We build packaging machines and need a servo motor that drives a toothed-belt pulley directly. The drives, cables and machine frames are already settled, so the motor has to fit them.

1. Volume is 12,000 motors a year. The maker builds small electric motors. Its largest press for sheet parts is 45 tonnes, and its coil winder uses a needle 1.8 mm thick.
2. Output: 3.05 N m continuous at stall, 7.9 N m peak, 5000 rpm, 1.5 kW rated.
3. Rotor inertia: at most 0.0001 kg m², because the axis starts and stops all day.
4. The belt pulls 390 N sideways at the middle of the shaft end while 110 N pushes the shaft inward. Life is 20,000 hours.
5. Mounting to IEC 60072: 100 mm bolt circle, four M6 screws put in from the motor side, 80 j6 pilot. The shaft end is 16 x 40 mm with a 5 x 5 key and an M5 thread.
6. Room: 165 mm behind the mounting face and 100 mm wide. On the connector side, 90 mm above the shaft axis. Mass is at most 4.5 kg.
7. The drive gives three phases at 400 to 460 V, 4.5 A continuous and 14 A peak (amplitudes). It reads a two-pole resolver and has an input for an overheat contact.
8. Our cables end in bayonet plugs for MIL-DTL-26482 shell 16, four power contacts and nineteen feedback places. They arrive from the shaft side. Earth must connect first.
9. Air is up to 40 °C, dusty but dry: IP50. Some customers will later want a shaft seal, so leave room for one.
10. A technician must be able to replace and adjust the resolver without disturbing the bearings or the winding.
11. Ship it with the connectors covered and a caution tag on the shaft.

---

**What the numbers ask for**

The bearings sit at 15 and 110.5 mm behind the mounting face, and the belt pulls 20 mm in front of it. The front bearing therefore carries 390 × 130.5 / 95.5 = 533 N and the rear one 143 N. At 4.5 A, 3.05 N m needs a flux linkage of 3.05 / (1.5 × 4 pole pairs × 4.5) = 0.113 Wb. At 5000 rpm that induces 0.113 × 2094 = 237 V peak a phase, or 290 V rms between lines, which leaves the 400 V supply some reserve.

**1. A slim, long rotor keeps the inertia down**

Torque grows with diameter squared times length, inertia with the fourth power of diameter. I take 36 mm over the magnets and a 50.8 mm stack. Magnets and core give about 0.000052 kg m², and the whole rotor about 0.000083. A rotor 25% larger in diameter, shortened for the same torque, multiplies the first figure by 1.56 and brings the total to about 0.00011, over the limit.

**2. Twelve tooth coils and eight poles suit the needle**

- The 37.2 mm bore has a circumference of 117 mm. Twelve slots with 2.4 mm mouths pass the 1.8 mm needle and leave broad tooth tips. A distributed winding in 24 slots would open half the bore: 2.4 mm in every 4.9.
- Ten poles would raise the frequency from 333 to 417 Hz, and the iron loss with it.
- Each tooth has 70 turns of 0.71 mm wire, four coils in series a phase. With 280 turns and a winding factor of 0.866, the linkage needs 0.47 mWb a pole, a peak of about 1.0 T in the gap.
- Sixteen N48SH magnets, 3.3 mm thick, supply it over a 0.6 mm magnetic gap. A 0.2 mm glass band holds them and leaves 0.4 mm of running clearance. Each magnet pulls about 26 N at full speed, which puts some 6.5 MPa in the band.

**3. Thin stator sheet, because the flux turns at 333 Hz**

The stator has 142 sheets of M270-35A. Eddy loss follows thickness squared, so 0.5 mm sheet would double it. The rotor sees nearly steady flux, so 50 sheets of 1 mm DC01 serve there.

**4. The heat leaves through a shrunk-on housing**

- The wire carries 3.18 A rms in 0.396 mm², or 8 A/mm², too much for coils in still air. Filled epoxy, poured in vacuum, joins them to the housing.
- The housing is extruded 6063-T6, bored to 78 mm for a 78.14 mm stack. At 200 °C it grows 0.32 mm and drops over.
- A one-piece cast pot loses. Even 1° of draft over 99 mm takes 1.7 mm a side, and the corner webs are only 2.9 mm thick.
- Those webs are thin because each corner recess has an 8 mm radius about a mounting screw, to give its head and tool room.
- A 4 mm pin in a keyway clocks the stack. Alone it would see 7.9 N m / 38.4 mm = 206 N, or 16 MPa in shear.

**5. The front bearing is fixed and the rear one floats**

- Fixing the front keeps the pulley still as the motor warms. Fixing the rear would let the shaft end move by the difference in growth over 95 mm.
- The front bearing is a 6303 between a lip and a retaining ring. The aluminium seat outgrows steel, so its outer ring has expansion-compensating polymer bands.
- The rear 6202 floats in an O-ring. At its nominal height, a wave spring of 140 N outweighs the 110 N thrust, so the front bearing stays on its lip.
- Bending stresses the C45 shaft most at the relief under the front bearing's rear edge: 12.8 N m on 16.6 mm gives 29 MPa. Even tripled for the notch, that is far below the 250 MPa or so that C45 endures.
- A 47 mm seat ahead of the bearing stays empty for the later seal.

**6. Resolver and plugs lie behind one cover**

The size 21 resolver sits on the shaft's tail with a key and an end screw. Three clamps let it turn for zeroing. Power and thermal sockets stand on the winding's ring board and reach into a window in the rear shield. With five cover screws out, the plugs are within reach, and the resolver slides off once its end screw and clamps are undone; the bearings stay put.

**7. Connectors ride in their own casting**

Cast in one with the rear shield, the lead room would open only into the shield's body, and no core could be drawn from it. A separate A380 housing opens at its foot. Its pockets run on behind the contacts, so that the phases keep 3.5 mm of air to the earthed casting. The earth pin stands 1.5 mm ahead of the others, and its lead ends on the rear shield. Gaskets lie beside bare metal lands, which bond the parts on either side and set the squeeze.

**Making**

- Front shield, rear shield, cover, connector housing: die cast A380. Seats and joint faces are machined; the cover is used as cast.
- Housing: sawn from extrusion, bored, tapped.
- Stator and rotor sheets: stamped, 1.7 million and 600,000 a year. The stator sheet has about 930 mm of cut, so 930 × 0.35 × 450 MPa = 146 kN, about 175 kN with a fifth in reserve. That fits a 45 t press.
- End insulators and slot wedges: PPS-GF40, moulded. Dust caps: TPE, moulded.
- Shaft: turned, knurled under the core, milled, bearing seats ground.
- Cover and base gaskets, slot liners, nameplate, tag: die cut.
- Rotor end rings: stamped from 5052-H32. Connection board: FR4.
- Bought: bearings, magnets, resolver, receptacles and contacts, plugs, three 145 °C thermal switches, pins, rings, O-rings, screws.

**Assembly**

1. Stack and bond the stator sheets; add liners, insulators and pins.
2. Wind the coils; add wedges, switches and board; tape the board's rim.
3. Drop the hot housing over the stator and pot the winding.
4. Build the rotor: sheets, shaft, magnets, band, rear bearing. Press on the front shield with its bearing.
5. Guide the rotor in and fasten the front screws. Add the wave spring and rear shield.
6. Wire the connector housing on the bench, screw it on, plug in, fix the earth lug.
7. Slide on the resolver, drop in its clamps, plug it in, zero it and tighten the clamps; close the cover.
8. Add key, nameplate, caps and tag.

**Check against the brief**

- Volume, press and needle: met; the needle has 0.3 mm a side in the slot mouth.
- Torque: to be tested. I estimate 3.06 N m at 4.5 A and, with saturation, 8.0 N m at 14 A, so the margin is thin. At 5000 rpm the peak takes an estimated 400 V, all that the lower supply voltage gives. If the torque falls short, the stack must grow, which takes more voltage still; the buyer must say whether the peak is needed at that speed.
- Speed and 1.5 kW: to be tested in air at 40 °C. 1.5 kW at 5000 rpm is 2.86 N m. I estimate about 100 W of loss and a winding at 119 °C.
- Inertia: met by estimate, 0.000083 of 0.0001 kg m².
- Shaft load: met. With the spring's thrust the front bearing sees about 590 N; (13,500 / 590)³ million turns is about 40,000 h at 5000 rpm. The rear one, with an equivalent load of about 340 N, comes to (7,800 / 340)³ million turns, also about 40,000 h, against 20,000 asked. Grease life is to be tested, and so is the spring, which has only 30 N over the thrust. At 108 N/mm, 0.28 mm of extra room uses that up, so tolerances and heat growth must be summed, and a stronger spring chosen if they reach it.
- Life of the insulation: missed. The slot liners are card, which will not bear the winding's heat for 20,000 h. Aramid paper of the same 0.25 mm must replace it before release.
- Mounting and shaft end: met, with a 100 mm bolt circle, 80 j6 pilot, 16 x 40 mm end, 5 x 5 key and M5 thread. The rear shield blocks a straight driver to the two upper screws, so they need a key or spanner from the side.
- Size: met, with 150 of 165 mm behind the face, 89.9 of 100 wide over the draft, 79.3 of 90 above the axis over the top screw. Mass: met, 3.95 of 4.5 kg.
- Drive and cables: shells, contact counts and leading earth fit. The contact numbering and the resolver's 7 V at 10 kHz are my assumptions, which the buyer has yet to confirm.
- IP50: to be tested; with the seal seat empty, the front bearing's non-contact lips are the weakest point. If dust passes them, the seal must go in.
- Seal room (17 x 47 x 7 mm), resolver service, caps and tag: met.
- Housing webs: at the tightest shrink fit they may take a slight permanent set. To be tested: by estimate even the loosest fit keeps 0.04 mm of interference when the thermal switches trip; if the set leaves less than that, the webs must be thicker.

design.py (build123d, millimetres) builds the pieces and their assembly, and ends with product, the parts list, where each made piece names the folder of its shop programs. Its other words: bodies: what moves as one, the first standing still; joins: how the copies of a body hold; joints: a tree, each at 0 in the pose drawn; flexible: thin and springy; cables: drawn only; order: each copy with the way it comes from, and how far; show: about six seconds of the product at work; stands: false if it is held, hung or bolted down; mounted: what a wall, door or bench holds; in_place: wound, tied or threaded where it sits; carries: the load of its use; yearly: how many are made in a year; spec: the ratings, loads, sizes and flows of such a product; turn: leaves its place by turning; drives: what moves each axis; tools: tool points with their payload. Part 1 of 3:

FILE: design.py
"""Brushless servo motor, 100 mm bolt circle, 50.8 mm stack, resolver, two bayonet receptacles.

The pieces on the axis are drawn along z, which runs back from the mounting face, with y up.
"""

import functools
import math

from build123d import *


# ---------------------------------------------------------------- die castings and screws
DRAFT_OUT, DRAFT_IN = 1.5, 3
STOCK = 0.5  # on the faces that are machined
LEAD_IN = 0.5
UNC6, UNC6_PITCH, UNC6_DRILL, UNC6_CLEAR = 3.5, 0.794, 2.7, 3.9  # 6-32 UNC
UNC6_LENGTH, UNC6_HEAD, UNC6_HEAD_H, UNC6_KEY = 12.7, 5.7, 3.5, 2.8
M3_CLEAR = 3.4
TAPS = {2.5: (0.45, 2.05), 3: (0.5, 2.5), UNC6: (UNC6_PITCH, UNC6_DRILL), 5: (0.8, 4.2)}  # pitch, drill
DRILL_POINT = 140
DOWEL_D, DOWEL_L, DOWEL_IN, DOWEL_HOLE, DOWEL_FIT = 2.5, 8, 5, 2.6, 0.02
DOWEL_DEPTH, DOWEL_REAMED, DOWEL_DRILL, DOWEL_DRILLED = DOWEL_L - DOWEL_IN + 0.6, DOWEL_IN + 0.8, 2.3, DOWEL_IN + 1.5
RELIEF_W, RELIEF_DEPTH = 1.1, 0.2  # at the shoulders of seats
GASKET_T, GASKET_GAP, GASKET_HOLE = 0.5, 0.4, 3.2  # each gasket lies in a gap beside metal lands, which take the screws' force
ORING_CORD, ORING_GROOVE_W, ORING_GROOVE_DEPTH = 1.5, 2, 1.15

# ---------------------------------------------------------------- front shield
FLANGE, FLANGE_T, FLANGE_R = 89.4, 9.9, 6.5
BOLT_CIRCLE, BOLT_HOLE = 100, 7.6  # IEC 60072 flange FF100, for M6
PILOT_D, PILOT_H, PILOT_IN_R = 80, 2.8, 36.4  # 80 j6
HUB_R, HUB_Z, HUB_STEP_R, HUB_STEP_Z = 26.8, -2.5, 28.7, -1.6
LEDGE_R, LEDGE_Z = 31, 4.3
POCKET_Z = 9.5
PAD_W, PAD_Z, PAD_BLEND = 20.4, 0.5, 0.5
MARK_D, MARK_R, MARK_SPREAD, MARK_DEPTH = 5.4, 32.8, 9.5, 0.2  # ejector marks
SEAL_SEAT_D, SEAL_SEAT_Z, LIP_D = 47, 4.4, 41.5  # for a 17 x 47 x 7 shaft seal, which this version lacks
SCREW_X, SCREW_Y = 23.6, 40.9
NOTCH_R, NOTCH_Z, NOTCH_SLANT, NOTCH_CORNER = 4.1, 6.2, 48, 2.5
FRONT_WEB_Z, FRONT_SPIGOT_Z, FRONT_BOSS_R, FRONT_BOSS_Z = 12.5, 15, 28.2, 26
SPIGOT_IN_R, SPIGOT_PLAY, FRONT_GROOVE_Z = 35, 0.03, 11.5
PAD_CORE_W, CORE_Z, CORE_WALL, BOLT_SEAT_R = 14, 3.5, 2.5, 5.7

# ---------------------------------------------------------------- bearings: bore, outside, width, inner ring, corner
FRONT_BEARING, FRONT_BEARING_Z = (17, 47, 14, 25.6, 1), 8  # 6303-2RZ
FRONT_SEAL_D = 39.8
FRONT_SEAT_D = FRONT_BEARING[1] - 0.02  # N7; the outer ring's polymer bands outgrow the aluminium, and keep it tight to 120 C
REAR_BEARING, REAR_BEARING_Z = (15, 35, 11, 21.4, 0.6), 105  # 6202-2RZ
REAR_SEAT_D, CREEP_RING_BORE = REAR_BEARING[1] + 0.02, 34.5  # H7; the outer ring floats in an O-ring, which centres it hot and stops it creeping
FRONT_BALL, REAR_BALL, REAR_SEAL_D = 8.7, 6, 30.4
RETAINER_T, RETAINER_GROOVE_D, RETAINER_GROOVE_W = 1.75, 49.5, 1.85  # DIN 472 for 47
CIRCLIP_T, CIRCLIP_GROOVE_D, CIRCLIP_GROOVE_W = 1, 14.3, 1.1  # DIN 471 for 15
WAVE_D, WAVE_BORE, WAVE_T, WAVE_ROOM, WAVE_PRESS = 34.2, 28, 0.5, 1.5, 0.1  # it outweighs the rated thrust, so the front bearing stays on its lip

# ---------------------------------------------------------------- housing
HOUSING_HALF, HOUSING_END, RIB_HALF, RECESS_R = 44.2, 109, 27.3, 8
SIDE_FLAT_HALF, GROOVE_AT, GROOVE_DEPTH, GROOVE_END = 10, 15.8, 3.3, 18.8
EXTRUDED_BORE, FRONT_BORE, STATOR_BORE, BORE_LEAD_IN = 75.6, 77, 78, 0.8
HOUSING_L = HOUSING_END - FLANGE_T
HOUSING_THREAD = 10.5
FRONT_SCREWS = [(SCREW_X, SCREW_Y), (-SCREW_Y, SCREW_X), (-SCREW_X, -SCREW_Y), (SCREW_Y, -SCREW_X)]
UPPER_SCREW, LOWER_SCREW = (39, 22.7), (22.7, -39.9)  # as far from the lugs' edges as their heads allow
REAR_SCREWS = [(side * x, y) for x, y in (UPPER_SCREW, LOWER_SCREW) for side in (1, -1)]
FRONT_DOWEL, REAR_DOWEL = (SCREW_X, -SCREW_Y), (-SCREW_Y, -SCREW_X)

# ---------------------------------------------------------------- stator
STACK_Z, STACK_L, SHEETS, SHEET_T = 36, 50.8, 142, 0.35
SHEET_PITCH = (STACK_L - SHEET_T) / (SHEETS - 1)  # the pitch includes the bonding varnish
STACK_END = STACK_Z + STACK_L
TEETH, GAP_BORE = 12, 37.2
SHRINK_FIT = 0.14  # +-0.03, in a housing heated to 200 C; the loosest fit keeps 0.04 when the switches trip, and the corner webs take a slight set
STATOR_PIN_D, STATOR_PIN_L, STATOR_PIN_Z, STATOR_PIN_TIP = 4, 6, 80, 37.8  # it stands in the housing's bottom wall, clocks the stack and keys it
STATOR_KEYWAY_W, STATOR_KEYWAY_FLOOR = STATOR_PIN_D + 0.1, STATOR_PIN_TIP - 0.2
TOOTH_W, TOOTH_FOOT, YOKE_AT, TIP_AT, SLOT_MOUTH, SLOT_R = 5.2, 20.3, 34.8, 19.5, 2.4, 0.5
PEGS, PEG_R, PEG_D, PEG_L = 3, 36.5, 1.9, 2.5
PEG_SLOT_W, PEG_SLOT_L = 2, 2.6  # the slots are radial: they centre and clock an insulator, however much it has shrunk
LINER_T, LINER_PLAY, LINER_BEND, LINER_OUT, LINER_SETBACK = 0.25, 0.025, 0.3, 2.5, 0.2  # its lips cover the tooth tips up to the slot's mouth
WEDGE_AT, WEDGE_W, WEDGE_NOSE_W, WEDGE_T, WEDGE_RIM, WEDGE_OUT, BLADE_T, BLADE_H = 21.1, 4.2, 2.6, 1.15, 0.7, 5, 1.2, 14.3
INSULATOR_R, INSULATOR_BAR, INSULATOR_BAR_R, INSULATOR_H, INSULATOR_DRAFT = 38, 3.6, 1, 8, 0.6
POST_D, POST_H = 2.6, 13.2
WIRE_D, WIRE_PITCH = 0.8, 0.78  # 0.71 wire, 0.77 over its enamel; it is drawn fuller, so that the turns merge
LAYERS = (17, 16, 14, 11, 8, 4)  # turns in each layer; between two coils they leave a lane as wide as the slot's mouth, for a winding needle of 1.8
LAYER_RISE = WIRE_PITCH * math.cos(math.radians(30))
PIN_D, PIN_KNURL, PIN_L, PIN_R, PIN_SPREAD, PIN_IN, WRAP_H = 0.8, 0.85, 10.5, 36.55, 7.5, 3, 1.5  # each pin stands in the middle of the insulator's rim
BOARD_D, BOARD_BORE, BOARD_T, BOARD_Z = 76, 45, 1.6, STACK_END + POST_H
RESIN_FRONT, RESIN_FRONT_INSIDE, RESIN_REAR = 14.5, 9, POST_H + BOARD_T + 1.5  # how far the resin stands beyond the stack; it covers the board and the pins
TAPE_W, TAPE_T, TAPE_PLAY, TAPE_Z = 12, 0.3, 0.04, BOARD_Z - 9.5  # insulates the terminals from the housing
FIRST_TOOTH = 90  # phase U; V and W follow counter-clockwise
SWITCH_D, SWITCH_T, SWITCH_R, SWITCH_ANGLES = 9, 4, 26.5, (30, 0, -30)  # one on a coil of each phase: V, U, W
SWITCH_WIRE, SWITCH_BEND, SWITCH_LEAD_H, SWITCH_LEAD_R, SWITCH_WAY_D = 1, 3.2, 10, 32.4, 3.2

# ---------------------------------------------------------------- keyed plugs: width, depth, the socket's height, the nose's length, the grip's length
POWER_PLUG, THERMAL_PLUG, RESOLVER_PLUG = (16.4, 5.6, 14, 7, 10), (7, 5, 14, 5, 10), (10.5, 3.8, 4, 3, 2)
POWER_PITCH, THERMAL_PITCH, RESOLVER_PITCH = 5.08, 3, 1.5
POWER_PLUG_AT, THERMAL_PLUG_AT, RESOLVER_PLUG_AT = (29.8, FIRST_TOOTH + 360 / TEETH - PIN_SPREAD), (29.4, 75), (28, 52)  # radius and angle
PLUG_WALL, PLUG_PLAY, PLUG_KEY, BARB, BARB_W, BARB_L = 0.7, 0.05, 1.2, 0.4, 2.5, 1.2
HEADER_PIN_D, HEADER_PIN_L = 1.2, 2.8

# ---------------------------------------------------------------- shaft and rotor
SHAFT_D, SHAFT_OUT, SHAFT_STEP, SHAFT_CHAMFER = 16, 40, 2.8, 1  # IEC 60072 shaft end 16 x 40
KEY_W, KEY_L, KEYWAY_W, KEYWAY_DEPTH, KEY_CUTTER_D, KEY_ANGLE = 5, 25, 4.98, 3, 25, 18  # DIN 6885, keyway P9
END_THREAD, END_THREAD_L, END_CENTRE_D = 5, 12.5, 6.2  # DIN 332-D
TAIL_CENTRE_D, TAIL_BORE_D, TAIL_BORE_L, END_SCREW_L = 7.5, 5.3, 4.5, 12  # the tail's thread starts below a plain bore, which gives its screw length to stretch
COLLAR_D, CORE_SEAT_D, SHAFT_END = 23, 19, 142.5
K5, G6 = 0.006, -0.012
CORE_FIT = 0.02  # as turned; under the stack the seat has a straight knurl, whose crests rise 0.1 and bite into every punched bore
TAB_W, TAB_DEPTH, TAB_PLAY = 3, 1.2, 0.1
CORE_SHEETS, CORE_SHEET_T = 50, 1  # the rotor's flux is steady, so its sheets are thicker
CORE_PITCH = (STACK_L - CORE_SHEET_T) / (CORE_SHEETS - 1)
POLES, CORE_FLAT, CORE_NIB_R, CORE_HOLE_D, CORE_HOLE_R = 8, 14.7, 15.6, 2.4, 12.1
MAGNET_W, MAGNET_D, MAGNET_GLUE, BAND_T = 10, 36, 0.04, 0.2  # a pole arc of 0.72, which cogs least
RING_T = 2
COLLAR_END = STACK_Z - RING_T

# ---------------------------------------------------------------- rear shield, from its joint face
REAR_L, REAR_DRAFT, LUG_T = 32, 2, 4
PEDESTAL_HALF, PEDESTAL_TOP, PEDESTAL_R, SHOULDER_Y = 35.8, 45, 3.5, 19.5
PEDESTAL_STOCK, LAND_X, LAND_FROM, LAND_TO = 0.3, 28.4, 4.4, 24.4  # the base gasket lies in a cross-shaped recess, between four lands
EAR_Y, EAR_SETBACK, EAR_TAPER = 14, 0.5, 1.8
BELLY = [(32.5, -RIB_HALF), (SHOULDER_Y, -38.5)]
BELLY_SLOPE = (BELLY[0][0] - BELLY[1][0]) / (BELLY[0][1] - BELLY[1][1])
ROOM = [(30.2, 40.5, 7), (30.2, 20.8, 4), (38.8, 12.2, 3), (38.8, -20.2, 2.5), (32.4, -20.2, 4), (10.7, -39, 4)]
ROOM_R, ROOM_FLOOR, PLATFORM_R, BOSS_R = 36, 4, 32.6, 3
REAR_SPIGOT_L, REAR_GROOVE_Z, REAR_HUB_R, REAR_HUB_L = 4.5, -3.2, 21.3, 4.5
REAR_LIP_D, WEB_FRONT, WEB_BACK = 27, 9.5, 14.3
HUB_RECESS = [(REAR_HUB_R, -REAR_HUB_L - STOCK), (27.5, -REAR_HUB_L - STOCK), (26.7, WEB_FRONT, 1.5), (REAR_HUB_R + 0.8, WEB_FRONT, 1.5)]
REAR_SEAT_Z = REAR_BEARING_Z + REAR_BEARING[2] + WAVE_ROOM - HOUSING_END
CREEP_RING_Z = REAR_BEARING_Z + REAR_BEARING[2] / 2 - HOUSING_END
CREEP_GROOVE = (CREEP_RING_BORE / 2 + ORING_CORD, CREEP_RING_Z - ORING_GROOVE_W / 2, CREEP_RING_Z + ORING_GROOVE_W / 2)
WAY_R, WAY_W, WAY_FROM, WAY_TO, WAY_DRAFT = 29.8, 10.2, 73, 124, 2.5  # window for the stator's two sockets
WAY_COLLAR_W, WAY_COLLAR_Z, WAY_COLLAR_FOOT = 14.2, 13, 0.7
WINDOW_HALF, WINDOW_Z, WINDOW_L, WINDOW_R, WINDOW_FLOOR = 23, 21.5, 12, 3.5, 38.6
EARTH_ANGLE, M3_THREAD, SHORT_THREAD = 180, 6.6, 5
PLATE_BORE_D, PLATE_BORE_L = M3_CLEAR, 1.1  # the plate screws' threads start below a plain bore, which gives them length to stretch

# ---------------------------------------------------------------- resolver, size 21
RESOLVER_D, RESOLVER_BORE, RESOLVER_ROTOR_D, RESOLVER_SEAT_D, RESOLVER_L, RESOLVER_Z = 52.4, 33, 32.4, 12.7, 26, 121
RESOLVER_FLANGE, RESOLVER_GROOVE_D, RESOLVER_GROOVE_W, RESOLVER_PLAY = 2.8, 48, 2.4, 0.04
RESOLVER_STEP, RESOLVER_END = 120, SHAFT_END + 0.5  # the rotor stands proud of the shaft, so that the end screw clamps it on its shoulder
TAIL_KEY_W, TAIL_KEY_L, TAIL_KEY_Z, TAIL_KEYWAY_W, TAIL_KEYWAY_DEPTH = 3, 10, 128, 2.98, 1.8  # DIN 6885, in line with the magnets of one pole
TAIL_WASHER = (15, 5.3, 1.2)  # ISO 7093 M5
CLAMP_R, CLAMP_ANGLES, CLAMP_D, CLAMP_FLAT, CLAMP_T, CLAMP_HEEL = 29.4, (30, 150, 270), 10, 3, 1.3, 1.8

# ---------------------------------------------------------------- rear cover
MOTOR_L, COVER_T, COVER_INSET, COVER_WALL, DOME_R, COVER_LIP = 150, 3, 0.7, 1.8, 30.5, 2.4
COVER_GASKET_T, COVER_GAP = 1, 0.8  # thicker than the others, as the cover's face is left as cast
COVER_Z = HOUSING_END + REAR_L + COVER_GAP
COVER_SCREWS = [(30.7, 29.5), (-30.7, 29.5), (-39.2, -9), (0, -39.3), (39.2, -9)]
COVER_LAND_WAYS, COVER_LAND_W, COVER_LAND_FROM, COVER_LAND_TO = (0, 180, 180, 270, 0), 7, 1, 2.9  # outboard of each screw

# ---------------------------------------------------------------- connector housing: x across, y back, z up
BLOCK_W, BLOCK_T, BLOCK_H, BLOCK_R, BLOCK_Z, BLOCK_DRAFT = 67.8, 11, 33.5, 3.5, 111, 1
PLATE_W, PLATE_L, PLATE_T = 69.4, 29.5, 2.2
HOOD_HALF, HOOD_L, HOOD_H, HOOD_R, HOOD_WALL, FRONT_WALL = 26.8, 27, 30, 13, 2.5, 5
WING_HALF, WING_H, PILLAR_HALF, PILLAR_BACK = 27.8, 28.3, 8.9, 10
PLATE_SCREW_X, PLATE_SCREW_Y = 31.4, 26
TOP_SCREW_Y, TOP_SEAT_D, TOP_SEAT_DEPTH, TOP_WASHER_T = 4.8, 7.6, 1.6, 0.5
TOP_SCREW_L, TOP_THREAD, TOP_HOLE_DEPTH = 38.1, 6.6, 8
SOCKET_X, SOCKET_Z = 17.9, 18
# flange, bayonet and panel hole of MIL-DTL-26482, shell size 16
SOCKET_FLANGE, SOCKET_FLANGE_T, SOCKET_HOLES, SOCKET_BARREL, SOCKET_L = 31, 2, 24.6, 25.4, 13.5
SOCKET_TAIL_D, SOCKET_TAIL_L, SOCKET_HOLE, SOCKET_MOUTH, SOCKET_FACE = 23.7, 8, 24, 22.6, 5
SOCKET_RECESS_D, SOCKET_GASKET_D = 29, 28.2
BAYONET_R, BAYONET_D, BAYONET_AT = 13.8, 2, 10.5
PHASE_PLACES, EARTH_PLACE = [(-3.5, -3.5), (-3.5, 3.5), (3.5, -3.5)], (3.5, 3.5)  # U, V, W
SIGNAL_PITCH = 3.3
SIGNAL_ROW = SIGNAL_PITCH * math.cos(math.radians(30))
SIGNAL_PLACES = [((i - 1.5) * SIGNAL_PITCH, y) for y in (-SIGNAL_ROW, SIGNAL_ROW) for i in range(4)]
INSERT_R, CONTACT_TAIL, CONTACT_SHOULDER, CONTACT_FIT = 9.5, 9.5, 3, 0.06
WING_BACK = CONTACT_TAIL + 4  # the wings keep the earthed casting clear of the contacts' bare tails, to IEC 60664-1
POWER_CONTACT, SIGNAL_CONTACT = (3.8, 2.4), (1.9, 1)  # barrel and pin, sizes 12 and 20
CONTACT_TIP, EARTH_LEAD = 11.5, 1.5  # the earth pin makes first and breaks last
CAP_WALL, CAP_L, CAP_R, CAP_CROWN, CAP_AT = 1.6, 14, 4.4, 0.5, 3.7
CAP_PIP_D, CAP_PIP_H = 3, 0.3
CAP_GRIP = 0.5  # on the radius

# ---------------------------------------------------------------- nameplate and tag
LABEL_L, LABEL_W, LABEL_T, LABEL_Z = 60, 17, 0.2, 65
TAG_L, TAG_W, TAG_T, TAG_CLIP, TAG_EYE, TAG_HOLE, PATCH_D = 57, 34, 0.3, 6, 7, 4, 11
TAG_FLAT, TAG_BEND, TAG_BEND_R = 26, 50, 10
TAG_AT, TAG_TILT = (12.7, -18, -9.9), (-7, -13, -19)


def tan(degrees):
    return math.tan(math.radians(degrees))


def polar(r, degrees):
    return r * math.cos(math.radians(degrees)), r * math.sin(math.radians(degrees))


def swung(point, degrees):
    return polar(math.hypot(*point[:2]), math.degrees(math.atan2(point[1], point[0])) + degrees)


def point(place, x, y, z):
    return (place * Pos(x, y, z)).position


ON_FOOT = (Align.CENTER, Align.CENTER, Align.MIN)
AXIS_H = FLANGE / 2 + FLANGE_T * tan(DRAFT_OUT)


def outline(corners, plane=Plane.XY):
    """A closed face through corners (x, y) or (x, y, radius)."""
    with BuildSketch(plane) as sketch:
        Polygon(*[c[:2] for c in (corners if area(corners) > 0 else corners[::-1])], align=None)
        for x, y, *radius in corners:
            if radius and radius[0]:
                fillet(sketch.vertices().sort_by_distance((x, y, 0))[0], radius[0])
    return sketch.sketch


def area(corners):
    return sum(a[0] * b[1] - b[0] * a[1] for a, b in zip(corners, corners[1:] + corners[:1])) / 2


def both_sides(half):
    """The right half of an outline, completed about the y axis."""
    return half + [(-c[0], *c[1:]) for c in half[::-1]]


def inset(corners, by):
    """The same outline with every side moved inward, and its radii in step."""
    hand, moved = math.copysign(1, area(corners)), []
    for before, here, after in zip(corners[-1:] + corners[:-1], corners, corners[1:] + corners[:1]):
        a, b = (Vector(q[0] - p[0], q[1] - p[1]).normalized() for p, q in ((before, here), (here, after)))
        shift = Vector(-a.Y - b.Y, a.X + b.X) * (hand * by / (1 + a.dot(b)))
        radius = [max(r - by * hand * math.copysign(1, a.cross(b).Z), 0.5) if r else 0 for r in here[2:]]
        moved.append((here[0] + shift.X, here[1] + shift.Y, *radius))
    return moved


def turned(corners, mode=Mode.ADD):
    """Revolves a profile of (r, z) corners about z."""
    revolve(outline(corners, Plane.XZ), Axis.Z, mode=mode)


def drafted(corners, z_wide, z_narrow, degrees, mode=Mode.ADD, edge=0):
    """An outline at z_wide, narrowing by its draft toward z_narrow, where its edge may be rounded."""
    narrow = inset(corners, abs(z_narrow - z_wide) * tan(degrees))
    with BuildPart() as body:
        loft([outline(corners, Plane.XY.offset(z_wide)), outline(narrow, Plane.XY.offset(z_narrow))], ruled=True)
        if edge:
            fillet(body.faces().sort_by(Axis.Z)[-1 if z_narrow > z_wide else 0].edges(), edge)
    add(body.part, mode=mode)


def cored(d, z_wide, z_narrow, degrees):
    """The profile of a cored hole."""
    return [(0, z_wide), (d / 2, z_wide), (d / 2 - abs(z_narrow - z_wide) * tan(degrees), z_narrow), (0, z_narrow)]


def drill_depth(d, thread):
    """How deep the tap drill runs at full size under a blind thread."""
    return round(thread + 2.5 * TAPS[d][0], 1)


@functools.cache
def blind_hole(d, depth, thread_d=0, thread=0):
    """A drilled hole down from z = 0 with the drill's point; a thread or reamed seat widens its upper part."""
    mouth = [(thread_d / 2, 0), (thread_d / 2, -thread), (d / 2, -thread)] if thread else [(d / 2, 0)]
    with BuildPart() as hole:
        turned([(0, 0), *mouth, (d / 2, -depth), (0, -depth - d / 2 / tan(DRILL_POINT / 2))])
    return hole.part


def tapped(d, thread):
    return blind_hole(TAPS[d][1], drill_depth(d, thread), d, thread)


def facing(points, at, way):
    """Places on a face, each with z pointing out of the metal; at is the face's coordinate."""
    turn = {"+Z": (0, 0, 0), "-Z": (180, 0, 0), "+Y": (-90, 0, 0), "-Y": (90, 0, 0)}[way]
    return [Location((u, v, at) if way[1] == "Z" else (u, at, v), turn) for u, v in points]


def groove(floor_r, z_from, z_to, open_r):
    turned([(floor_r, z_from), (open_r, z_from), (open_r, z_to), (floor_r, z_to)], Mode.SUBTRACT)


def spigot(r, root, tip, groove_z):
    """Corners of a shield's spigot from root to tip, with its O-ring groove and lead-in."""
    way, floor = math.copysign(1, tip - root), r - ORING_GROOVE_DEPTH
    near, far = sorted((groove_z, groove_z + ORING_GROOVE_W), key=lambda z: way * z)
    return [(r, root), (r, near), (floor, near), (floor, far), (r, far), (r, tip - way * LEAD_IN), (r - LEAD_IN, tip)]


# ================================================================ front shield
FRONT_PARTING = FLANGE_T + STOCK
FRONT_SPIGOT_R = (FRONT_BORE - SPIGOT_PLAY) / 2
FRONT_BEARING_END = FRONT_BEARING_Z + FRONT_BEARING[2]


def notch_outline(quarter):
    """The notch of one shield screw: square toward the corner, slanted toward the middle."""
    edge, wall, past = FLANGE / 2, SCREW_X + NOTCH_R, 3
    heel = SCREW_Y - NOTCH_R / tan((90 - NOTCH_SLANT) / 2)
    corners = [(wall + 2 * past, edge + past), (wall + 2 * past, edge + 0.7), (wall, edge - 0.1, NOTCH_CORNER), (wall, heel, NOTCH_R), (wall - (edge + past - heel) / tan(NOTCH_SLANT), edge + past)]
    return [(*swung(c, 90 * quarter), *c[2:]) for c in corners]


@functools.cache
def front_casting():
    half, lean = FLANGE / 2, tan(DRAFT_IN)
    square = both_sides([(half, half, FLANGE_R), (half, -half, FLANGE_R)])
    pilot_z, seat_r, lip_r = -PILOT_H - STOCK, FRONT_BEARING[1] / 2 - STOCK, LIP_D / 2 - STOCK
    with BuildPart() as shield:
        drafted(inset(square, -FRONT_PARTING * tan(DRAFT_OUT)), FRONT_PARTING, -STOCK, DRAFT_OUT)
        for quarter in range(4):
            drafted(notch_outline(quarter), -STOCK, NOTCH_Z, DRAFT_IN, Mode.SUBTRACT, 0.5)
        # pilot, spigot and bearing boss
        turned([(0, HUB_Z), (PILOT_IN_R - 1, HUB_Z), (PILOT_IN_R - 1, pilot_z), (PILOT_D / 2 + 0.4, pilot_z), (PILOT_D / 2 + 0.55, -STOCK, 0.6), (PILOT_D / 2 + 1.2, -STOCK), (PILOT_D / 2 + 1.2, 0), (0, 0)])
        turned([(0, FLANGE_T), (FRONT_SPIGOT_R + 1.1, FLANGE_T), (FRONT_SPIGOT_R + 1.1, FRONT_PARTING), (FRONT_SPIGOT_R + 0.55, FRONT_PARTING, 0.5), (FRONT_SPIGOT_R + 0.35, FRONT_SPIGOT_Z + STOCK), (SPIGOT_IN_R + 0.2, FRONT_SPIGOT_Z + STOCK),
                (SPIGOT_IN_R, FRONT_WEB_Z, 1), (FRONT_BOSS_R, FRONT_WEB_Z, 1), (FRONT_BOSS_R - 0.7, FRONT_BOSS_Z + STOCK), (0, FRONT_BOSS_Z + STOCK)])
        turned([(0, pilot_z), (seat_r + 0.1, pilot_z), (seat_r - 0.3, SEAL_SEAT_Z - STOCK, 0.8), (lip_r + 0.1, SEAL_SEAT_Z - STOCK), (lip_r - 0.2, FRONT_BEARING_Z + STOCK),
                (seat_r - 0.45, FRONT_BEARING_Z + STOCK, 0.8), (seat_r + 0.25, FRONT_BOSS_Z + STOCK), (0, FRONT_BOSS_Z + STOCK)], Mode.SUBTRACT)
        # the pocket between hub and pilot, and the four pads that cross it
        turned([(HUB_R - 0.05, pilot_z), (PILOT_IN_R, pilot_z), (PILOT_IN_R - (POCKET_Z - pilot_z) * lean, POCKET_Z, 1), (LEDGE_R + (POCKET_Z - LEDGE_Z) * lean, POCKET_Z, 1),
                (LEDGE_R, LEDGE_Z, 0.5), (HUB_R + (LEDGE_Z - HUB_Z) * lean, LEDGE_Z, 0.8)], Mode.SUBTRACT)
        with BuildPart(mode=Mode.PRIVATE) as pad:
            turned([(HUB_R - 1, HUB_STEP_Z), (HUB_STEP_R, HUB_STEP_Z, 0.4), (HUB_STEP_R + 0.15, PAD_Z, 0.4), (PILOT_IN_R + 1, PAD_Z), (PILOT_IN_R + 1, FLANGE_T), (HUB_R - 1, FLANGE_T)])
            wide = PAD_W / 2 + (FLANGE_T - PAD_Z) * lean
            drafted([(0, -wide), (half, -wide), (half, wide), (0, wide)], FLANGE_T, HUB_Z, DRAFT_IN, Mode.INTERSECT)
            with Locations(*[(*polar(MARK_R, side * MARK_SPREAD), PAD_Z) for side in (1, -1)]):
                Cylinder(MARK_D / 2, 2 * MARK_DEPTH, mode=Mode.SUBTRACT)
        with BuildPart(mode=Mode.PRIVATE) as pad_core:
            inner, outer, side = FRONT_BOSS_R + 1.1, SPIGOT_IN_R - 1.1, math.degrees(PAD_CORE_W / 2 / LEDGE_R)
            drafted([(*polar(inner, -side), 1.5), (*polar(outer, -side), 1.5), (outer, 0, 12), (*polar(outer, side), 1.5), (*polar(inner, side), 1.5), (inner + 0.2, 0, 12)], FRONT_WEB_Z, CORE_Z, DRAFT_IN, edge=0.8)
        with BuildPart(mode=Mode.PRIVATE) as corner_core:  # between spigot, edge and bolt seat
            wall, seat = half - CORE_WALL, polar(BOLT_CIRCLE / 2, 45)[0] - BOLT_SEAT_R
            drafted([(35.6, -18.4, 0.95), (wall, -13, 1.5), (wall, seat, 1.5), (seat, seat, BOLT_SEAT_R - 0.4), (seat, 37.5, 1), (22.4, 32.8, 1.2), *[(*polar(41.6, a), FRONT_SPIGOT_R) for a in (34, -2)]],
                    FRONT_PARTING, CORE_Z, DRAFT_IN, edge=0.5)
        with BuildPart(mode=Mode.PRIVATE) as bolt_hole:
            turned(cored(BOLT_HOLE, -STOCK, FRONT_PARTING, DRAFT_OUT))
        with PolarLocations(0, 4, 45):
            add(pad.part)
            add(pad_core.part, mode=Mode.SUBTRACT)
        pad_feet = shield.edges().filter_by_position(Axis.Z, LEDGE_Z - 0.01, LEDGE_Z + 0.01).filter_by(GeomType.CIRCLE, reverse=True)
        fillet(pad_feet, PAD_BLEND)
        with PolarLocations(0, 4):
            add(corner_core.part, mode=Mode.SUBTRACT)
        with Locations((*FRONT_DOWEL, CORE_Z)):
            Cone(3.2, 2.8, FRONT_PARTING - CORE_Z, align=ON_FOOT)
        with PolarLocations(BOLT_CIRCLE / 2, 4, 45):
            add(bolt_hole.part, mode=Mode.SUBTRACT)
    return shield.part


def make_front_shield():
    pilot_r, seat_r, far = PILOT_D / 2, FRONT_SEAT_D / 2, FLANGE
    groove_r, groove_end = RETAINER_GROOVE_D / 2, FRONT_BEARING_END + RETAINER_GROOVE_W
    with BuildPart() as shield:
        add(front_casting())
        # mounting face and pilot
        turned([(LEDGE_R, -PILOT_H), (pilot_r - LEAD_IN, -PILOT_H), (pilot_r, LEAD_IN - PILOT_H), (pilot_r, 0, 0.4), (far, 0), (far, -5), (LEDGE_R, -5)], Mode.SUBTRACT)
        # joint face and spigot
        turned([(far, FLANGE_T), *spigot(FRONT_SPIGOT_R, FLANGE_T, FRONT_SPIGOT_Z, FRONT_GROOVE_Z), (LEDGE_R, FRONT_SPIGOT_Z), (LEDGE_R, FRONT_BOSS_Z), (0, FRONT_BOSS_Z),
                (0, FRONT_BOSS_Z + 2), (far, FRONT_BOSS_Z + 2)], Mode.SUBTRACT)
        # seal seat, lip, bearing seat and ring groove
        turned([(0, HUB_Z), (SEAL_SEAT_D / 2 + LEAD_IN, HUB_Z), (SEAL_SEAT_D / 2, HUB_Z + LEAD_IN), (SEAL_SEAT_D / 2, SEAL_SEAT_Z, 0.4), (LIP_D / 2, SEAL_SEAT_Z), (LIP_D / 2, FRONT_BEARING_Z),
                (seat_r, FRONT_BEARING_Z, 0.4), (seat_r, FRONT_BEARING_END), (groove_r, FRONT_BEARING_END), (groove_r, groove_end), (seat_r, groove_end), (seat_r, FRONT_BOSS_Z - LEAD_IN),
                (seat_r + LEAD_IN, FRONT_BOSS_Z), (0, FRONT_BOSS_Z)], Mode.SUBTRACT)
        with Locations(*facing(FRONT_SCREWS, FLANGE_T, "+Z")):
            add(blind_hole(UNC6_CLEAR, FLANGE_T - NOTCH_Z + 0.3), mode=Mode.SUBTRACT)
        with Locations(*facing([FRONT_DOWEL], FLANGE_T, "+Z")):
            add(blind_hole(DOWEL_HOLE, DOWEL_DEPTH), mode=Mode.SUBTRACT)
    return shield.part


# ================================================================ housing
def housing_section():
    quarter = [(RIB_HALF, HOUSING_HALF, 2.5), (RIB_HALF, RIB_HALF, RECESS_R), (HOUSING_HALF, RIB_HALF, 1.5), (HOUSING_HALF, GROOVE_END, 0.8),
               (HOUSING_HALF - GROOVE_DEPTH, GROOVE_AT, 1), (HOUSING_HALF, SIDE_FLAT_HALF, 1)]
    return both_sides(quarter + [(x, -y, r) for x, y, r in quarter[::-1]])


def make_housing():
    front_r, rear_r, shoulder, lead = FRONT_BORE / 2, STATOR_BORE / 2, STACK_Z - FLANGE_T, BORE_LEAD_IN
    with BuildPart() as housing:
        extrude(outline(housing_section()), HOUSING_L, dir=(0, 0, 1))
        turned([(0, 0), (front_r + lead * tan(30), 0), (front_r, lead), (front_r, shoulder), (rear_r, shoulder), (rear_r, HOUSING_L - lead),
                (rear_r + lead * tan(30), HOUSING_L), (0, HOUSING_L)], Mode.SUBTRACT)
        groove(rear_r + RELIEF_DEPTH, shoulder, shoulder + RELIEF_W, 0)
        with Locations(*facing(FRONT_SCREWS, 0, "-Z"), *facing(REAR_SCREWS, HOUSING_L, "+Z")):
            add(tapped(UNC6, HOUSING_THREAD), mode=Mode.SUBTRACT)
        with Locations(*facing([FRONT_DOWEL], 0, "-Z"), *facing([REAR_DOWEL], HOUSING_L, "+Z")):
            add(blind_hole(DOWEL_DRILL, DOWEL_DRILLED, DOWEL_D - DOWEL_FIT, DOWEL_REAMED), mode=Mode.SUBTRACT)
        with Locations(*facing([(0, STATOR_PIN_Z - FLANGE_T)], -HOUSING_HALF, "-Y")):
            Cylinder((STATOR_PIN_D - DOWEL_FIT) / 2, 2 * STATOR_PIN_L, mode=Mode.SUBTRACT)
    return housing.part


# ================================================================ rear shield and cover
REAR_SPIGOT_R = (STATOR_BORE - SPIGOT_PLAY) / 2
RESOLVER_SEAT_Z = RESOLVER_Z - HOUSING_END
CLAMPS, EARTH_AT = [polar(CLAMP_R, angle) for angle in CLAMP_ANGLES], polar(CLAMP_R, EARTH_ANGLE)
TOP_SCREW = (0, BLOCK_Z + TOP_SCREW_Y - HOUSING_END)
PLATE_SCREWS = [(side * PLATE_SCREW_X, BLOCK_Z + PLATE_SCREW_Y - HOUSING_END) for side in (1, -1)]


def rear_outline(z, top=PEDESTAL_TOP + PEDESTAL_STOCK):
    """The rear shield's outside at z; its lower ears taper more than the rest."""
    top, ear = top + REAR_L * tan(REAR_DRAFT), Vector(BELLY[0]) + Vector(BELLY_SLOPE, 1) * (EAR_TAPER * z / REAR_L)
    half = [(PEDESTAL_HALF, top, PEDESTAL_R), (PEDESTAL_HALF, SHOULDER_Y, 2.5), (HOUSING_HALF, SHOULDER_Y, 3), (HOUSING_HALF, -EAR_Y),
            (HOUSING_HALF - EAR_SETBACK * (ear.Y + EAR_Y) / (EAR_Y - RIB_HALF), ear.Y, 3), (ear.X, ear.Y, 2), (*BELLY[1], 2), (SHOULDER_Y, -HOUSING_HALF, 2.5)]
    return inset(both_sides(half), z * tan(REAR_DRAFT))


def lead_way(width):
    """The curved slot that the stator's two sockets stand in."""
    with BuildSketch() as slot:
        with BuildLine(mode=Mode.PRIVATE) as way:
            CenterArc((0, 0), WAY_R, WAY_FROM, WAY_TO - WAY_FROM)
        SlotArc(way.edge(), width)
    return slot.sketch


@functools.cache
def rear_casting():
    seat_r, lug, depth, platform = REAR_BEARING[1] / 2 - STOCK, HOUSING_HALF - 0.2, REAR_L + STOCK - ROOM_FLOOR, WEB_BACK + STOCK
    with BuildPart() as shield:
        loft([outline(rear_outline(z), Plane.XY.offset(z)) for z in (-STOCK, REAR_L + STOCK)], ruled=True)
        # lugs for the shield screws
        for side in (1, -1):
            drafted([(side * 30, EAR_Y), (side * lug, EAR_Y), (side * lug, RIB_HALF, 1.5), (side * (PEDESTAL_HALF - 0.3), RIB_HALF, 2), (side * (PEDESTAL_HALF - 0.3), 32), (side * 30, 32)], -STOCK, LUG_T, DRAFT_IN)
        drafted(both_sides([(RIB_HALF, -RIB_HALF), (RIB_HALF, -lug, 2.5)]), -STOCK, LUG_T, DRAFT_IN)
        # the resolver's room, round the platform that carries it and the window's collar
        with BuildPart(mode=Mode.SUBTRACT):
            drafted(both_sides(ROOM), REAR_L + STOCK, ROOM_FLOOR, REAR_DRAFT, edge=0.8)
            with Locations(*[(x, y, ROOM_FLOOR) for x, y in COVER_SCREWS]):
                Cone(BOSS_R + depth * tan(REAR_DRAFT), BOSS_R, depth, align=ON_FOOT, mode=Mode.SUBTRACT)
            turned([(0, ROOM_FLOOR - 1), (PLATFORM_R + 1.5, ROOM_FLOOR - 1), (PLATFORM_R + 1.5, ROOM_FLOOR), (PLATFORM_R + 0.5, ROOM_FLOOR, 0.8), (PLATFORM_R, platform), (0, platform)], Mode.SUBTRACT)
            with BuildSketch(Plane.XY.offset(ROOM_FLOOR)):
                add(lead_way(WAY_COLLAR_W))
            extrude(amount=WAY_COLLAR_Z - ROOM_FLOOR, taper=REAR_DRAFT, mode=Mode.SUBTRACT)
            with BuildSketch(Plane.XY.offset(ROOM_FLOOR)):
                add(lead_way(WAY_COLLAR_W + 2 * WAY_COLLAR_FOOT))
            extrude(amount=2 * WAY_COLLAR_FOOT, taper=45, mode=Mode.SUBTRACT)
        # spigot, bearing hub and the window for the stator's sockets
        turned([(0, 0), (REAR_SPIGOT_R + 1.4, 0), (REAR_SPIGOT_R + 1.4, -STOCK), (REAR_SPIGOT_R + 0.6, -STOCK, 0.6), (REAR_SPIGOT_R + 0.4, -REAR_SPIGOT_L - STOCK),
                (SPIGOT_IN_R + 0.3, -REAR_SPIGOT_L - STOCK), (SPIGOT_IN_R, -STOCK, 0.8), (REAR_HUB_R + 1, -STOCK), (REAR_HUB_R + 1, -REAR_HUB_L - STOCK), (0, -REAR_HUB_L - STOCK)])
        turned(HUB_RECESS, Mode.SUBTRACT)
        turned([(0, -REAR_HUB_L - STOCK), (seat_r + 0.25, -REAR_HUB_L - STOCK), (seat_r - 0.4, REAR_SEAT_Z - STOCK, 0.8), (REAR_LIP_D / 2, REAR_SEAT_Z - STOCK), (REAR_LIP_D / 2 - 0.15, WEB_FRONT),
                (REAR_LIP_D / 2, RESOLVER_SEAT_Z + STOCK), (RESOLVER_D / 2 - 0.6, RESOLVER_SEAT_Z + STOCK, 0.8), (RESOLVER_D / 2 - 0.4, platform), (0, platform)], Mode.SUBTRACT)
        with BuildSketch(Plane.XY.offset(platform)):
            add(lead_way(WAY_W))
        extrude(amount=-platform - STOCK, taper=WAY_DRAFT, mode=Mode.SUBTRACT)
    return shield.part

def make_rear_shield():
    seat_r, recess_r, far = REAR_SEAT_D / 2, (RESOLVER_D + RESOLVER_PLAY) / 2, FLANGE
    with BuildPart() as shield:
        add(rear_casting())
        # joint face, spigot and bearing seat
        turned([(far, 0), *spigot(REAR_SPIGOT_R, 0, -REAR_SPIGOT_L, REAR_GROOVE_Z), (WAY_R, -REAR_SPIGOT_L), (REAR_HUB_R + 2, -REAR_HUB_L), (seat_r + LEAD_IN, -REAR_HUB_L), (seat_r, LEAD_IN - REAR_HUB_L),
                (seat_r, REAR_SEAT_Z, 0.4), (0, REAR_SEAT_Z), (0, -REAR_HUB_L - 2), (far, -REAR_HUB_L - 2)], Mode.SUBTRACT)
        groove(*CREEP_GROOVE, 0)
        # rear face, resolver seat, and the bare platform for its clamps and the earth lug
        turned([(0, RESOLVER_SEAT_Z), (recess_r, RESOLVER_SEAT_Z, 0.4), (recess_r, WEB_BACK - 0.3), (recess_r + 0.3, WEB_BACK), (PLATFORM_R + 1, WEB_BACK),
                (PLATFORM_R + 1, REAR_L), (far, REAR_L), (far, REAR_L + 2), (0, REAR_L + 2)], Mode.SUBTRACT)
        # the pedestal's top, with the window for the leads
        with Locations((0, PEDESTAL_TOP, REAR_L / 2)):
            Box(far, 5, far, align=(Align.CENTER, Align.MIN, Align.CENTER), mode=Mode.SUBTRACT)
        with BuildSketch(Plane.XZ.offset(-PEDESTAL_TOP)):
            Rectangle(2 * LAND_X, far)
            with Locations((0, LAND_FROM)):
                Rectangle(far, LAND_TO - LAND_FROM, align=(Align.CENTER, Align.MIN))
        extrude(amount=GASKET_GAP, mode=Mode.SUBTRACT)
        with BuildSketch(Plane.XZ.offset(-WINDOW_FLOOR)):
            with Locations((0, WINDOW_Z)):
                RectangleRounded(2 * WINDOW_HALF, WINDOW_L, WINDOW_R)
        extrude(amount=WINDOW_FLOOR - PEDESTAL_TOP, mode=Mode.SUBTRACT)
        with Locations(*facing(PLATE_SCREWS, PEDESTAL_TOP, "+Y"), *facing(COVER_SCREWS, REAR_L, "+Z")):
            add(tapped(3, M3_THREAD), mode=Mode.SUBTRACT)
        with Locations(*facing(PLATE_SCREWS, PEDESTAL_TOP, "+Y")):
            add(blind_hole(PLATE_BORE_D, PLATE_BORE_L), mode=Mode.SUBTRACT)
        with Locations(*facing([TOP_SCREW], PEDESTAL_TOP - GASKET_GAP, "+Y")):
            add(tapped(UNC6, TOP_THREAD), mode=Mode.SUBTRACT)
        with Locations(*facing([*CLAMPS, EARTH_AT], WEB_BACK, "+Z")):
            add(tapped(3, SHORT_THREAD), mode=Mode.SUBTRACT)
        with Locations(*facing(REAR_SCREWS, 0, "-Z")):
            add(blind_hole(UNC6_CLEAR, LUG_T + 0.3), mode=Mode.SUBTRACT)
        with Locations(*facing([REAR_DOWEL], 0, "-Z")):
            add(blind_hole(DOWEL_HOLE, DOWEL_DEPTH), mode=Mode.SUBTRACT)
    return shield.part


COVER_LANDS = [Location((x, y, 0), (0, 0, way)) for (x, y), way in zip(COVER_SCREWS, COVER_LAND_WAYS)]


def cover_outline():
    return inset(rear_outline(REAR_L, PEDESTAL_TOP - GASKET_GAP), COVER_INSET)


def make_rear_cover():
    top = MOTOR_L - COVER_Z
    with BuildPart() as cover:
        drafted(cover_outline(), 0, COVER_T, DRAFT_IN)
        lip_r = ROOM_R - 0.3
        turned([(lip_r + 0.7, 0), (lip_r - 0.1, 0, 0.5), (lip_r - 0.2, -COVER_LIP), (lip_r - COVER_WALL, -COVER_LIP), (lip_r - COVER_WALL - 0.2, 0, 0.6), (lip_r - COVER_WALL - 1.2, 0), (lip_r - COVER_WALL - 1.2, 1), (lip_r + 0.7, 1)])
        turned([(0, 1), (DOME_R + 2, 1), (DOME_R + 2, COVER_T), (DOME_R + 0.3, COVER_T, 1), (DOME_R - 0.3, top, 3), (0, top)])
        turned([(0, 0), (DOME_R - COVER_WALL + 0.5, 0), (DOME_R - COVER_WALL - 0.2, top - COVER_WALL, 1.2), (0, top - COVER_WALL)], Mode.SUBTRACT)
        # the lands bear on the shield's bare face: they earth the cover and set the gasket's squeeze
        with BuildPart(mode=Mode.PRIVATE) as land:
            drafted([(x, side * COVER_LAND_W / 2, 0.5) for x, side in ((COVER_LAND_FROM, 1), (COVER_LAND_FROM, -1), (COVER_LAND_TO, -1), (COVER_LAND_TO, 1))], 0, -COVER_GAP, DRAFT_IN)
        with BuildPart(mode=Mode.PRIVATE) as hole:
            turned([(0, COVER_T), (M3_CLEAR / 2 + 0.2, COVER_T), (M3_CLEAR / 2, 0), (M3_CLEAR / 2 + 0.1, -COVER_GAP), (0, -COVER_GAP)])
        with Locations(*COVER_LANDS):
            add(land.part)
            add(hole.part, mode=Mode.SUBTRACT)
    return cover.part


def cover_gasket_shape():
    with BuildSketch() as shape:
        add(outline(cover_outline()))
        Circle(ROOM_R, mode=Mode.SUBTRACT)
        with Locations(*COVER_LANDS):
            Circle(GASKET_HOLE / 2, mode=Mode.SUBTRACT)
            with Locations((COVER_LAND_FROM - 0.15, 0)):
                RectangleRounded(COVER_LAND_W, COVER_LAND_W + 0.3, 0.5, align=(Align.MIN, Align.CENTER), mode=Mode.SUBTRACT)
    return shape.sketch


def make_cover_gasket():
    with BuildPart() as gasket:
        extrude(cover_gasket_shape(), COVER_GASKET_T)
    return gasket.part


# ================================================================ connector housing
SOCKET_SCREWS = [(side * SOCKET_X + u * SOCKET_HOLES / 2, SOCKET_Z + v * SOCKET_HOLES / 2) for side in (-1, 1) for u in (-1, 1) for v in (-1, 1)]
SOCKET_THREAD, SOCKET_HOLE_DEPTH = 6.8, 8.3
BLOCK_SCREWS = [(side * PLATE_SCREW_X, PLATE_SCREW_Y) for side in (1, -1)]


def hood(half, front, back, height, radius, edge, degrees):
    """A body with a rounded back, drafted from the foot of the connector housing."""
    lean = (height + STOCK) * tan(degrees)
    with BuildPart() as body:
        drafted([(half, front), (half, back), (-half, back), (-half, front)], -STOCK, height, degrees)
        fillet(body.edges().filter_by(Axis.X).group_by(Axis.Z)[-1].sort_by(Axis.Y)[-1], radius)
        fillet([e for e in body.edges() if abs(e.center().X) > half - lean - 0.1 and e.center().Z > 0], edge)
    return body.part


@functools.cache
def block_casting():
    half, lean = BLOCK_W / 2, BLOCK_H * tan(BLOCK_DRAFT)
    with BuildPart() as block:
        drafted([(half + lean / 2, -STOCK - lean / 2), (half + lean / 2, BLOCK_T + lean), (-half - lean / 2, BLOCK_T + lean), (-half - lean / 2, -STOCK - lean / 2)], -STOCK, BLOCK_H, BLOCK_DRAFT)
        fillet(block.edges().filter_by(Axis.Y).group_by(Axis.Z)[-1], BLOCK_R)
        fillet([e for e in block.faces().sort_by(Axis.Y)[-1].edges() if e.center().Z > 0], 1)
        drafted(both_sides([(PLATE_W / 2, -0.3), (PLATE_W / 2, PLATE_L, 3)]), -STOCK, PLATE_T, DRAFT_IN)
        with BuildPart() as roof:  # the hood, with a step over the wings
            add(hood(HOOD_HALF, FRONT_WALL + 1, HOOD_L, HOOD_H, HOOD_R, 3, BLOCK_DRAFT))
            add(hood(WING_HALF + HOOD_WALL, FRONT_WALL, WING_BACK + HOOD_WALL, WING_H + HOOD_WALL, 3, 2, BLOCK_DRAFT))
            fillet([e for e in roof.edges(Select.NEW) if e.center().Z > 0], 0.8)
        foot = block.edges().filter_by_position(Axis.Z, PLATE_T - 0.01, PLATE_T + 0.01)
        fillet([e for e in foot if abs(e.center().X) < WING_HALF + HOOD_WALL + 0.1 and BLOCK_T + 1 < e.center().Y < HOOD_L + 0.1], 0.8)
        # the room for the leads
        add(hood(HOOD_HALF - HOOD_WALL + 0.2, FRONT_WALL - 0.6, HOOD_L - HOOD_WALL + 0.2, HOOD_H - HOOD_WALL, HOOD_R - HOOD_WALL, 1.2, 2), mode=Mode.SUBTRACT)
        drafted(both_sides([(WING_HALF, FRONT_WALL - 0.6, 2), (WING_HALF, WING_BACK, 2)]), -STOCK, WING_H, 2, Mode.SUBTRACT, 0.8)
        # a pillar keeps the inner receptacle screws' holes blind, and takes the long screw in its channel
        drafted(both_sides([(PILLAR_HALF, 2), (PILLAR_HALF, PILLAR_BACK, 2)]), HOOD_H - 1, -STOCK, 2)
        drafted(both_sides([(3.1, TOP_SCREW_Y - 3, 3), (3.1, HOOD_L / 2)]), -STOCK, HOOD_H - HOOD_WALL - 1, 2, Mode.SUBTRACT, 0.8)
    return block.part


def make_connector_housing():
    with BuildPart() as block:
        add(block_casting())
        Box(2 * BLOCK_W, 2 * BLOCK_W, 2, align=(Align.CENTER, Align.CENTER, Align.MAX), mode=Mode.SUBTRACT)
        Box(2 * BLOCK_W, 2, 2 * BLOCK_W + 2, align=(Align.CENTER, Align.MAX, Align.CENTER), mode=Mode.SUBTRACT)
        with Locations(*facing([(side * SOCKET_X, SOCKET_Z) for side in (-1, 1)], 0, "-Y")):
            Cylinder(SOCKET_HOLE / 2, 2 * SOCKET_HOLE_DEPTH, mode=Mode.SUBTRACT)
            Cylinder(SOCKET_RECESS_D / 2, 2 * GASKET_GAP, mode=Mode.SUBTRACT)  # the flange's corners bear on bare metal round it
        with Locations(*facing(SOCKET_SCREWS, 0, "-Y")):
            add(tapped(2.5, SOCKET_THREAD), mode=Mode.SUBTRACT)
        with Locations(*facing([(0, TOP_SCREW_Y)], BLOCK_H, "+Z")):
            add(blind_hole(UNC6_CLEAR, TOP_HOLE_DEPTH), mode=Mode.SUBTRACT)
            Cylinder(TOP_SEAT_D / 2, 2 * TOP_SEAT_DEPTH, mode=Mode.SUBTRACT)
        with Locations(*BLOCK_SCREWS):
            Cylinder(M3_CLEAR / 2, 2 * PLATE_T + 1, mode=Mode.SUBTRACT)
    return block.part


def base_gasket_outlines():
    land, edge, front, back = LAND_X - 0.2, PLATE_W / 2 - 0.2, LAND_FROM + 0.2 + HOUSING_END - BLOCK_Z, LAND_TO - 0.2 + HOUSING_END - BLOCK_Z
    outside = [(land, 0, 1), (land, front, 0.5), (edge, front, 1), (edge, back, 1), (land, back, 0.5), (land, PLATE_L - 0.2, 1)]
    return both_sides(outside), both_sides([(HOOD_HALF - HOOD_WALL, 2.7, 2), (HOOD_HALF - HOOD_WALL, PLATE_L - 3.8, 2)])


def make_base_gasket():
    outside, window = base_gasket_outlines()
    with BuildPart() as gasket:
        extrude(outline(outside), GASKET_T)
        extrude(outline(window), GASKET_T, mode=Mode.SUBTRACT)
    return gasket.part


def make_socket_gasket():
    return make_ring(SOCKET_GASKET_D, SOCKET_HOLE, GASKET_T)


def make_receptacle():
    """The shell, with its flange on z = 0 and its mouth toward +z."""
    barrel_r, mouth_r, tail_r = SOCKET_BARREL / 2, SOCKET_MOUTH / 2, SOCKET_TAIL_D / 2
    with BuildPart() as shell:
        with BuildSketch():
            RectangleRounded(SOCKET_FLANGE, SOCKET_FLANGE, 3)
            with GridLocations(SOCKET_HOLES, SOCKET_HOLES, 2, 2):
                Circle(1.5, mode=Mode.SUBTRACT)
        extrude(amount=SOCKET_FLANGE_T)
        turned([(0, -SOCKET_TAIL_L), (tail_r - LEAD_IN, -SOCKET_TAIL_L), (tail_r, LEAD_IN - SOCKET_TAIL_L), (tail_r, 1), (barrel_r, 1), (barrel_r, SOCKET_L - LEAD_IN), (barrel_r - LEAD_IN, SOCKET_L), (0, SOCKET_L)])
        with Locations((0, 0, BAYONET_AT)), PolarLocations(0, 3, 30):
            Cylinder(BAYONET_D / 2, BAYONET_R - 0.05, rotation=(0, 90, 0), align=ON_FOOT)
        turned([(0, -SOCKET_TAIL_L), (INSERT_R, -SOCKET_TAIL_L), (INSERT_R, SOCKET_FACE), (mouth_r, SOCKET_FACE), (mouth_r, SOCKET_L), (0, SOCKET_L)], Mode.SUBTRACT)
        with Locations((0, mouth_r, SOCKET_L)):  # master keyway
            Box(3.2, 1.2, 2 * (SOCKET_L - SOCKET_FACE), mode=Mode.SUBTRACT)
    return shell.part


def make_insert(places, barrel, pin):
    with BuildPart() as insert:
        turned([(0, -SOCKET_TAIL_L), (INSERT_R, -SOCKET_TAIL_L), (INSERT_R, SOCKET_FACE), (0, SOCKET_FACE)])
        with Locations(*[(x, y, -SOCKET_TAIL_L) for x, y in places]):
            Cylinder((barrel - CONTACT_FIT) / 2, SOCKET_TAIL_L + CONTACT_SHOULDER, align=ON_FOOT, mode=Mode.SUBTRACT)
            Cylinder(pin / 2, SOCKET_TAIL_L + SOCKET_FACE, align=ON_FOOT, mode=Mode.SUBTRACT)
    return insert.part


def make_power_insert():
    return make_insert([*PHASE_PLACES, EARTH_PLACE], *POWER_CONTACT)


def make_feedback_insert():
    return make_insert([((i - (4 - abs(row)) / 2) * SIGNAL_PITCH, row * SIGNAL_ROW) for row in range(-2, 3) for i in range(5 - abs(row))], *SIGNAL_CONTACT)


def make_contact(barrel, pin, tip=CONTACT_TIP):
    with BuildPart() as contact:
        turned([(0, -CONTACT_TAIL), (barrel / 2, -CONTACT_TAIL), (barrel / 2, CONTACT_SHOULDER), (pin / 2, CONTACT_SHOULDER), (pin / 2, tip, pin * 0.4), (0, tip)])
    return contact.part


def cap_section(by):
    centre = (BAYONET_R - SOCKET_BARREL / 2) / (2 - math.sqrt(3))
    with BuildSketch() as section:
        with BuildLine():
            for pin in (30, 150, 270):
                CenterArc(polar(centre, pin), BAYONET_R - centre + by, pin - 30, 60)
                CenterArc(polar(centre, pin), SOCKET_BARREL / 2 + centre + by, pin + 150, 60)
        make_face()
    return section.sketch


def make_dust_cap():
    rim, flat_r = CAP_L - CAP_CROWN, SOCKET_BARREL / 2 + CAP_WALL - CAP_R - 0.3
    with BuildPart() as cap:
        extrude(cap_section(CAP_WALL + 0.1), rim, taper=1)
        fillet(cap.faces().sort_by(Axis.Z)[-1].edges(), CAP_R)
        with BuildSketch(Plane.XZ):
            with BuildLine():
                TangentArc((0, CAP_L + CAP_PIP_H), (CAP_PIP_D / 2, CAP_L), tangent=(1, 0))
                TangentArc((CAP_PIP_D / 2, CAP_L), (flat_r, rim), tangent=(1, 0))
                Polyline((flat_r, rim), (0, rim), (0, CAP_L + CAP_PIP_H))
            make_face()
        revolve(axis=Axis.Z)
        with BuildPart(mode=Mode.SUBTRACT) as room:
            extrude(cap_section(-CAP_GRIP), rim - CAP_WALL + CAP_PIP_H, taper=0.5)
            fillet(room.faces().sort_by(Axis.Z)[-1].edges(), 1.8)
    return cap.part


# ================================================================ stator
HALF_PITCH = 180 / TEETH


def slot_outline():
    """One slot about +x, from its mouth round its bottom and back."""
    tooth_side = [swung((u, -TOOTH_W / 2), HALF_PITCH) for u in (TOOTH_FOOT, YOKE_AT)]
    half = [(GAP_BORE / 2 - 1, SLOT_MOUTH / 2, 0), (TIP_AT, SLOT_MOUTH / 2, 0), *[(x, y, SLOT_R) for x, y in tooth_side]]
    return half + [(YOKE_AT / math.cos(math.radians(HALF_PITCH)), 0, SLOT_R)] + [(x, -y, r) for x, y, r in half[::-1]]


def stator_keyway():
    return both_sides([(STATOR_KEYWAY_W / 2, -STATOR_KEYWAY_FLOOR, 0.3), (STATOR_KEYWAY_W / 2, -STATOR_BORE / 2 - 1, 0)])


def make_stator_lamination():
    with BuildPart() as sheet:
        with BuildSketch():
            Circle((STATOR_BORE + SHRINK_FIT) / 2)
            Circle(GAP_BORE / 2, mode=Mode.SUBTRACT)
            with PolarLocations(0, TEETH, HALF_PITCH):
                add(outline(slot_outline()), mode=Mode.SUBTRACT)
            with PolarLocations(PEG_R, PEGS):
                SlotOverall(PEG_SLOT_L, PEG_SLOT_W, mode=Mode.SUBTRACT)
            add(outline(stator_keyway()), mode=Mode.SUBTRACT)
        extrude(amount=SHEET_T)
    return sheet.part


def liner_path(depth):
    """The corners of the liner's face that lies depth inside the slot's wall."""
    tip, foot = [Vector(c[:2]) for c in slot_outline()[1:3]]
    along = (foot - tip).normalized()
    edge = tip + along * LINER_SETBACK + along.cross(Vector(0, 0, 1)) * depth
    return [(edge.X, edge.Y), *[c[:2] for c in inset(slot_outline(), depth)[2:-2]], (edge.X, -edge.Y)]


def make_slot_liner():
    outside, inside = liner_path(LINER_PLAY), liner_path(LINER_PLAY + LINER_T)
    faces = [[(*p, r * (0 < k < len(path) - 1)) for k, p in enumerate(path)] for path, r in ((outside, LINER_BEND + LINER_T), (inside, LINER_BEND))]
    with BuildPart() as liner:
        extrude(outline(faces[0] + faces[1][::-1]), STACK_L + 2 * LINER_OUT, dir=(0, 0, 1))
    return liner.part


WEDGE_L = STACK_L + 2 * WEDGE_OUT


def make_slot_wedge():
    """Its head closes the slot on the liner's lips, and its blade, which points along z, parts the two phases."""
    with BuildPart() as wedge:
        head = both_sides([(WEDGE_W / 2, 0), (WEDGE_W / 2 - 0.02, -WEDGE_RIM), (WEDGE_NOSE_W / 2, -WEDGE_T)])
        extrude(outline(head, Plane.XZ), WEDGE_L / 2, both=True)
        drafted(both_sides([(BLADE_T / 2, WEDGE_L / 2 - 0.5), (BLADE_T / 2, 0.5 - WEDGE_L / 2)]), 0, BLADE_H, 0.6)
        fillet([e for e in wedge.edges().filter_by_position(Axis.Z, -0.01, 0.01).filter_by(Axis.Y) if abs(e.center().X) < BLADE_T], 0.3)
    return wedge.part


WEDGES = [Rot(0, 0, (2 * k + 1) * HALF_PITCH) * Plane((WEDGE_AT, 0, 0), x_dir=(0, 1, 0), z_dir=(1, 0, 0)).location for k in range(TEETH)]
PINS = [polar(PIN_R, k * 360 / TEETH + side * PIN_SPREAD) for k in range(TEETH) for side in (1, -1)]
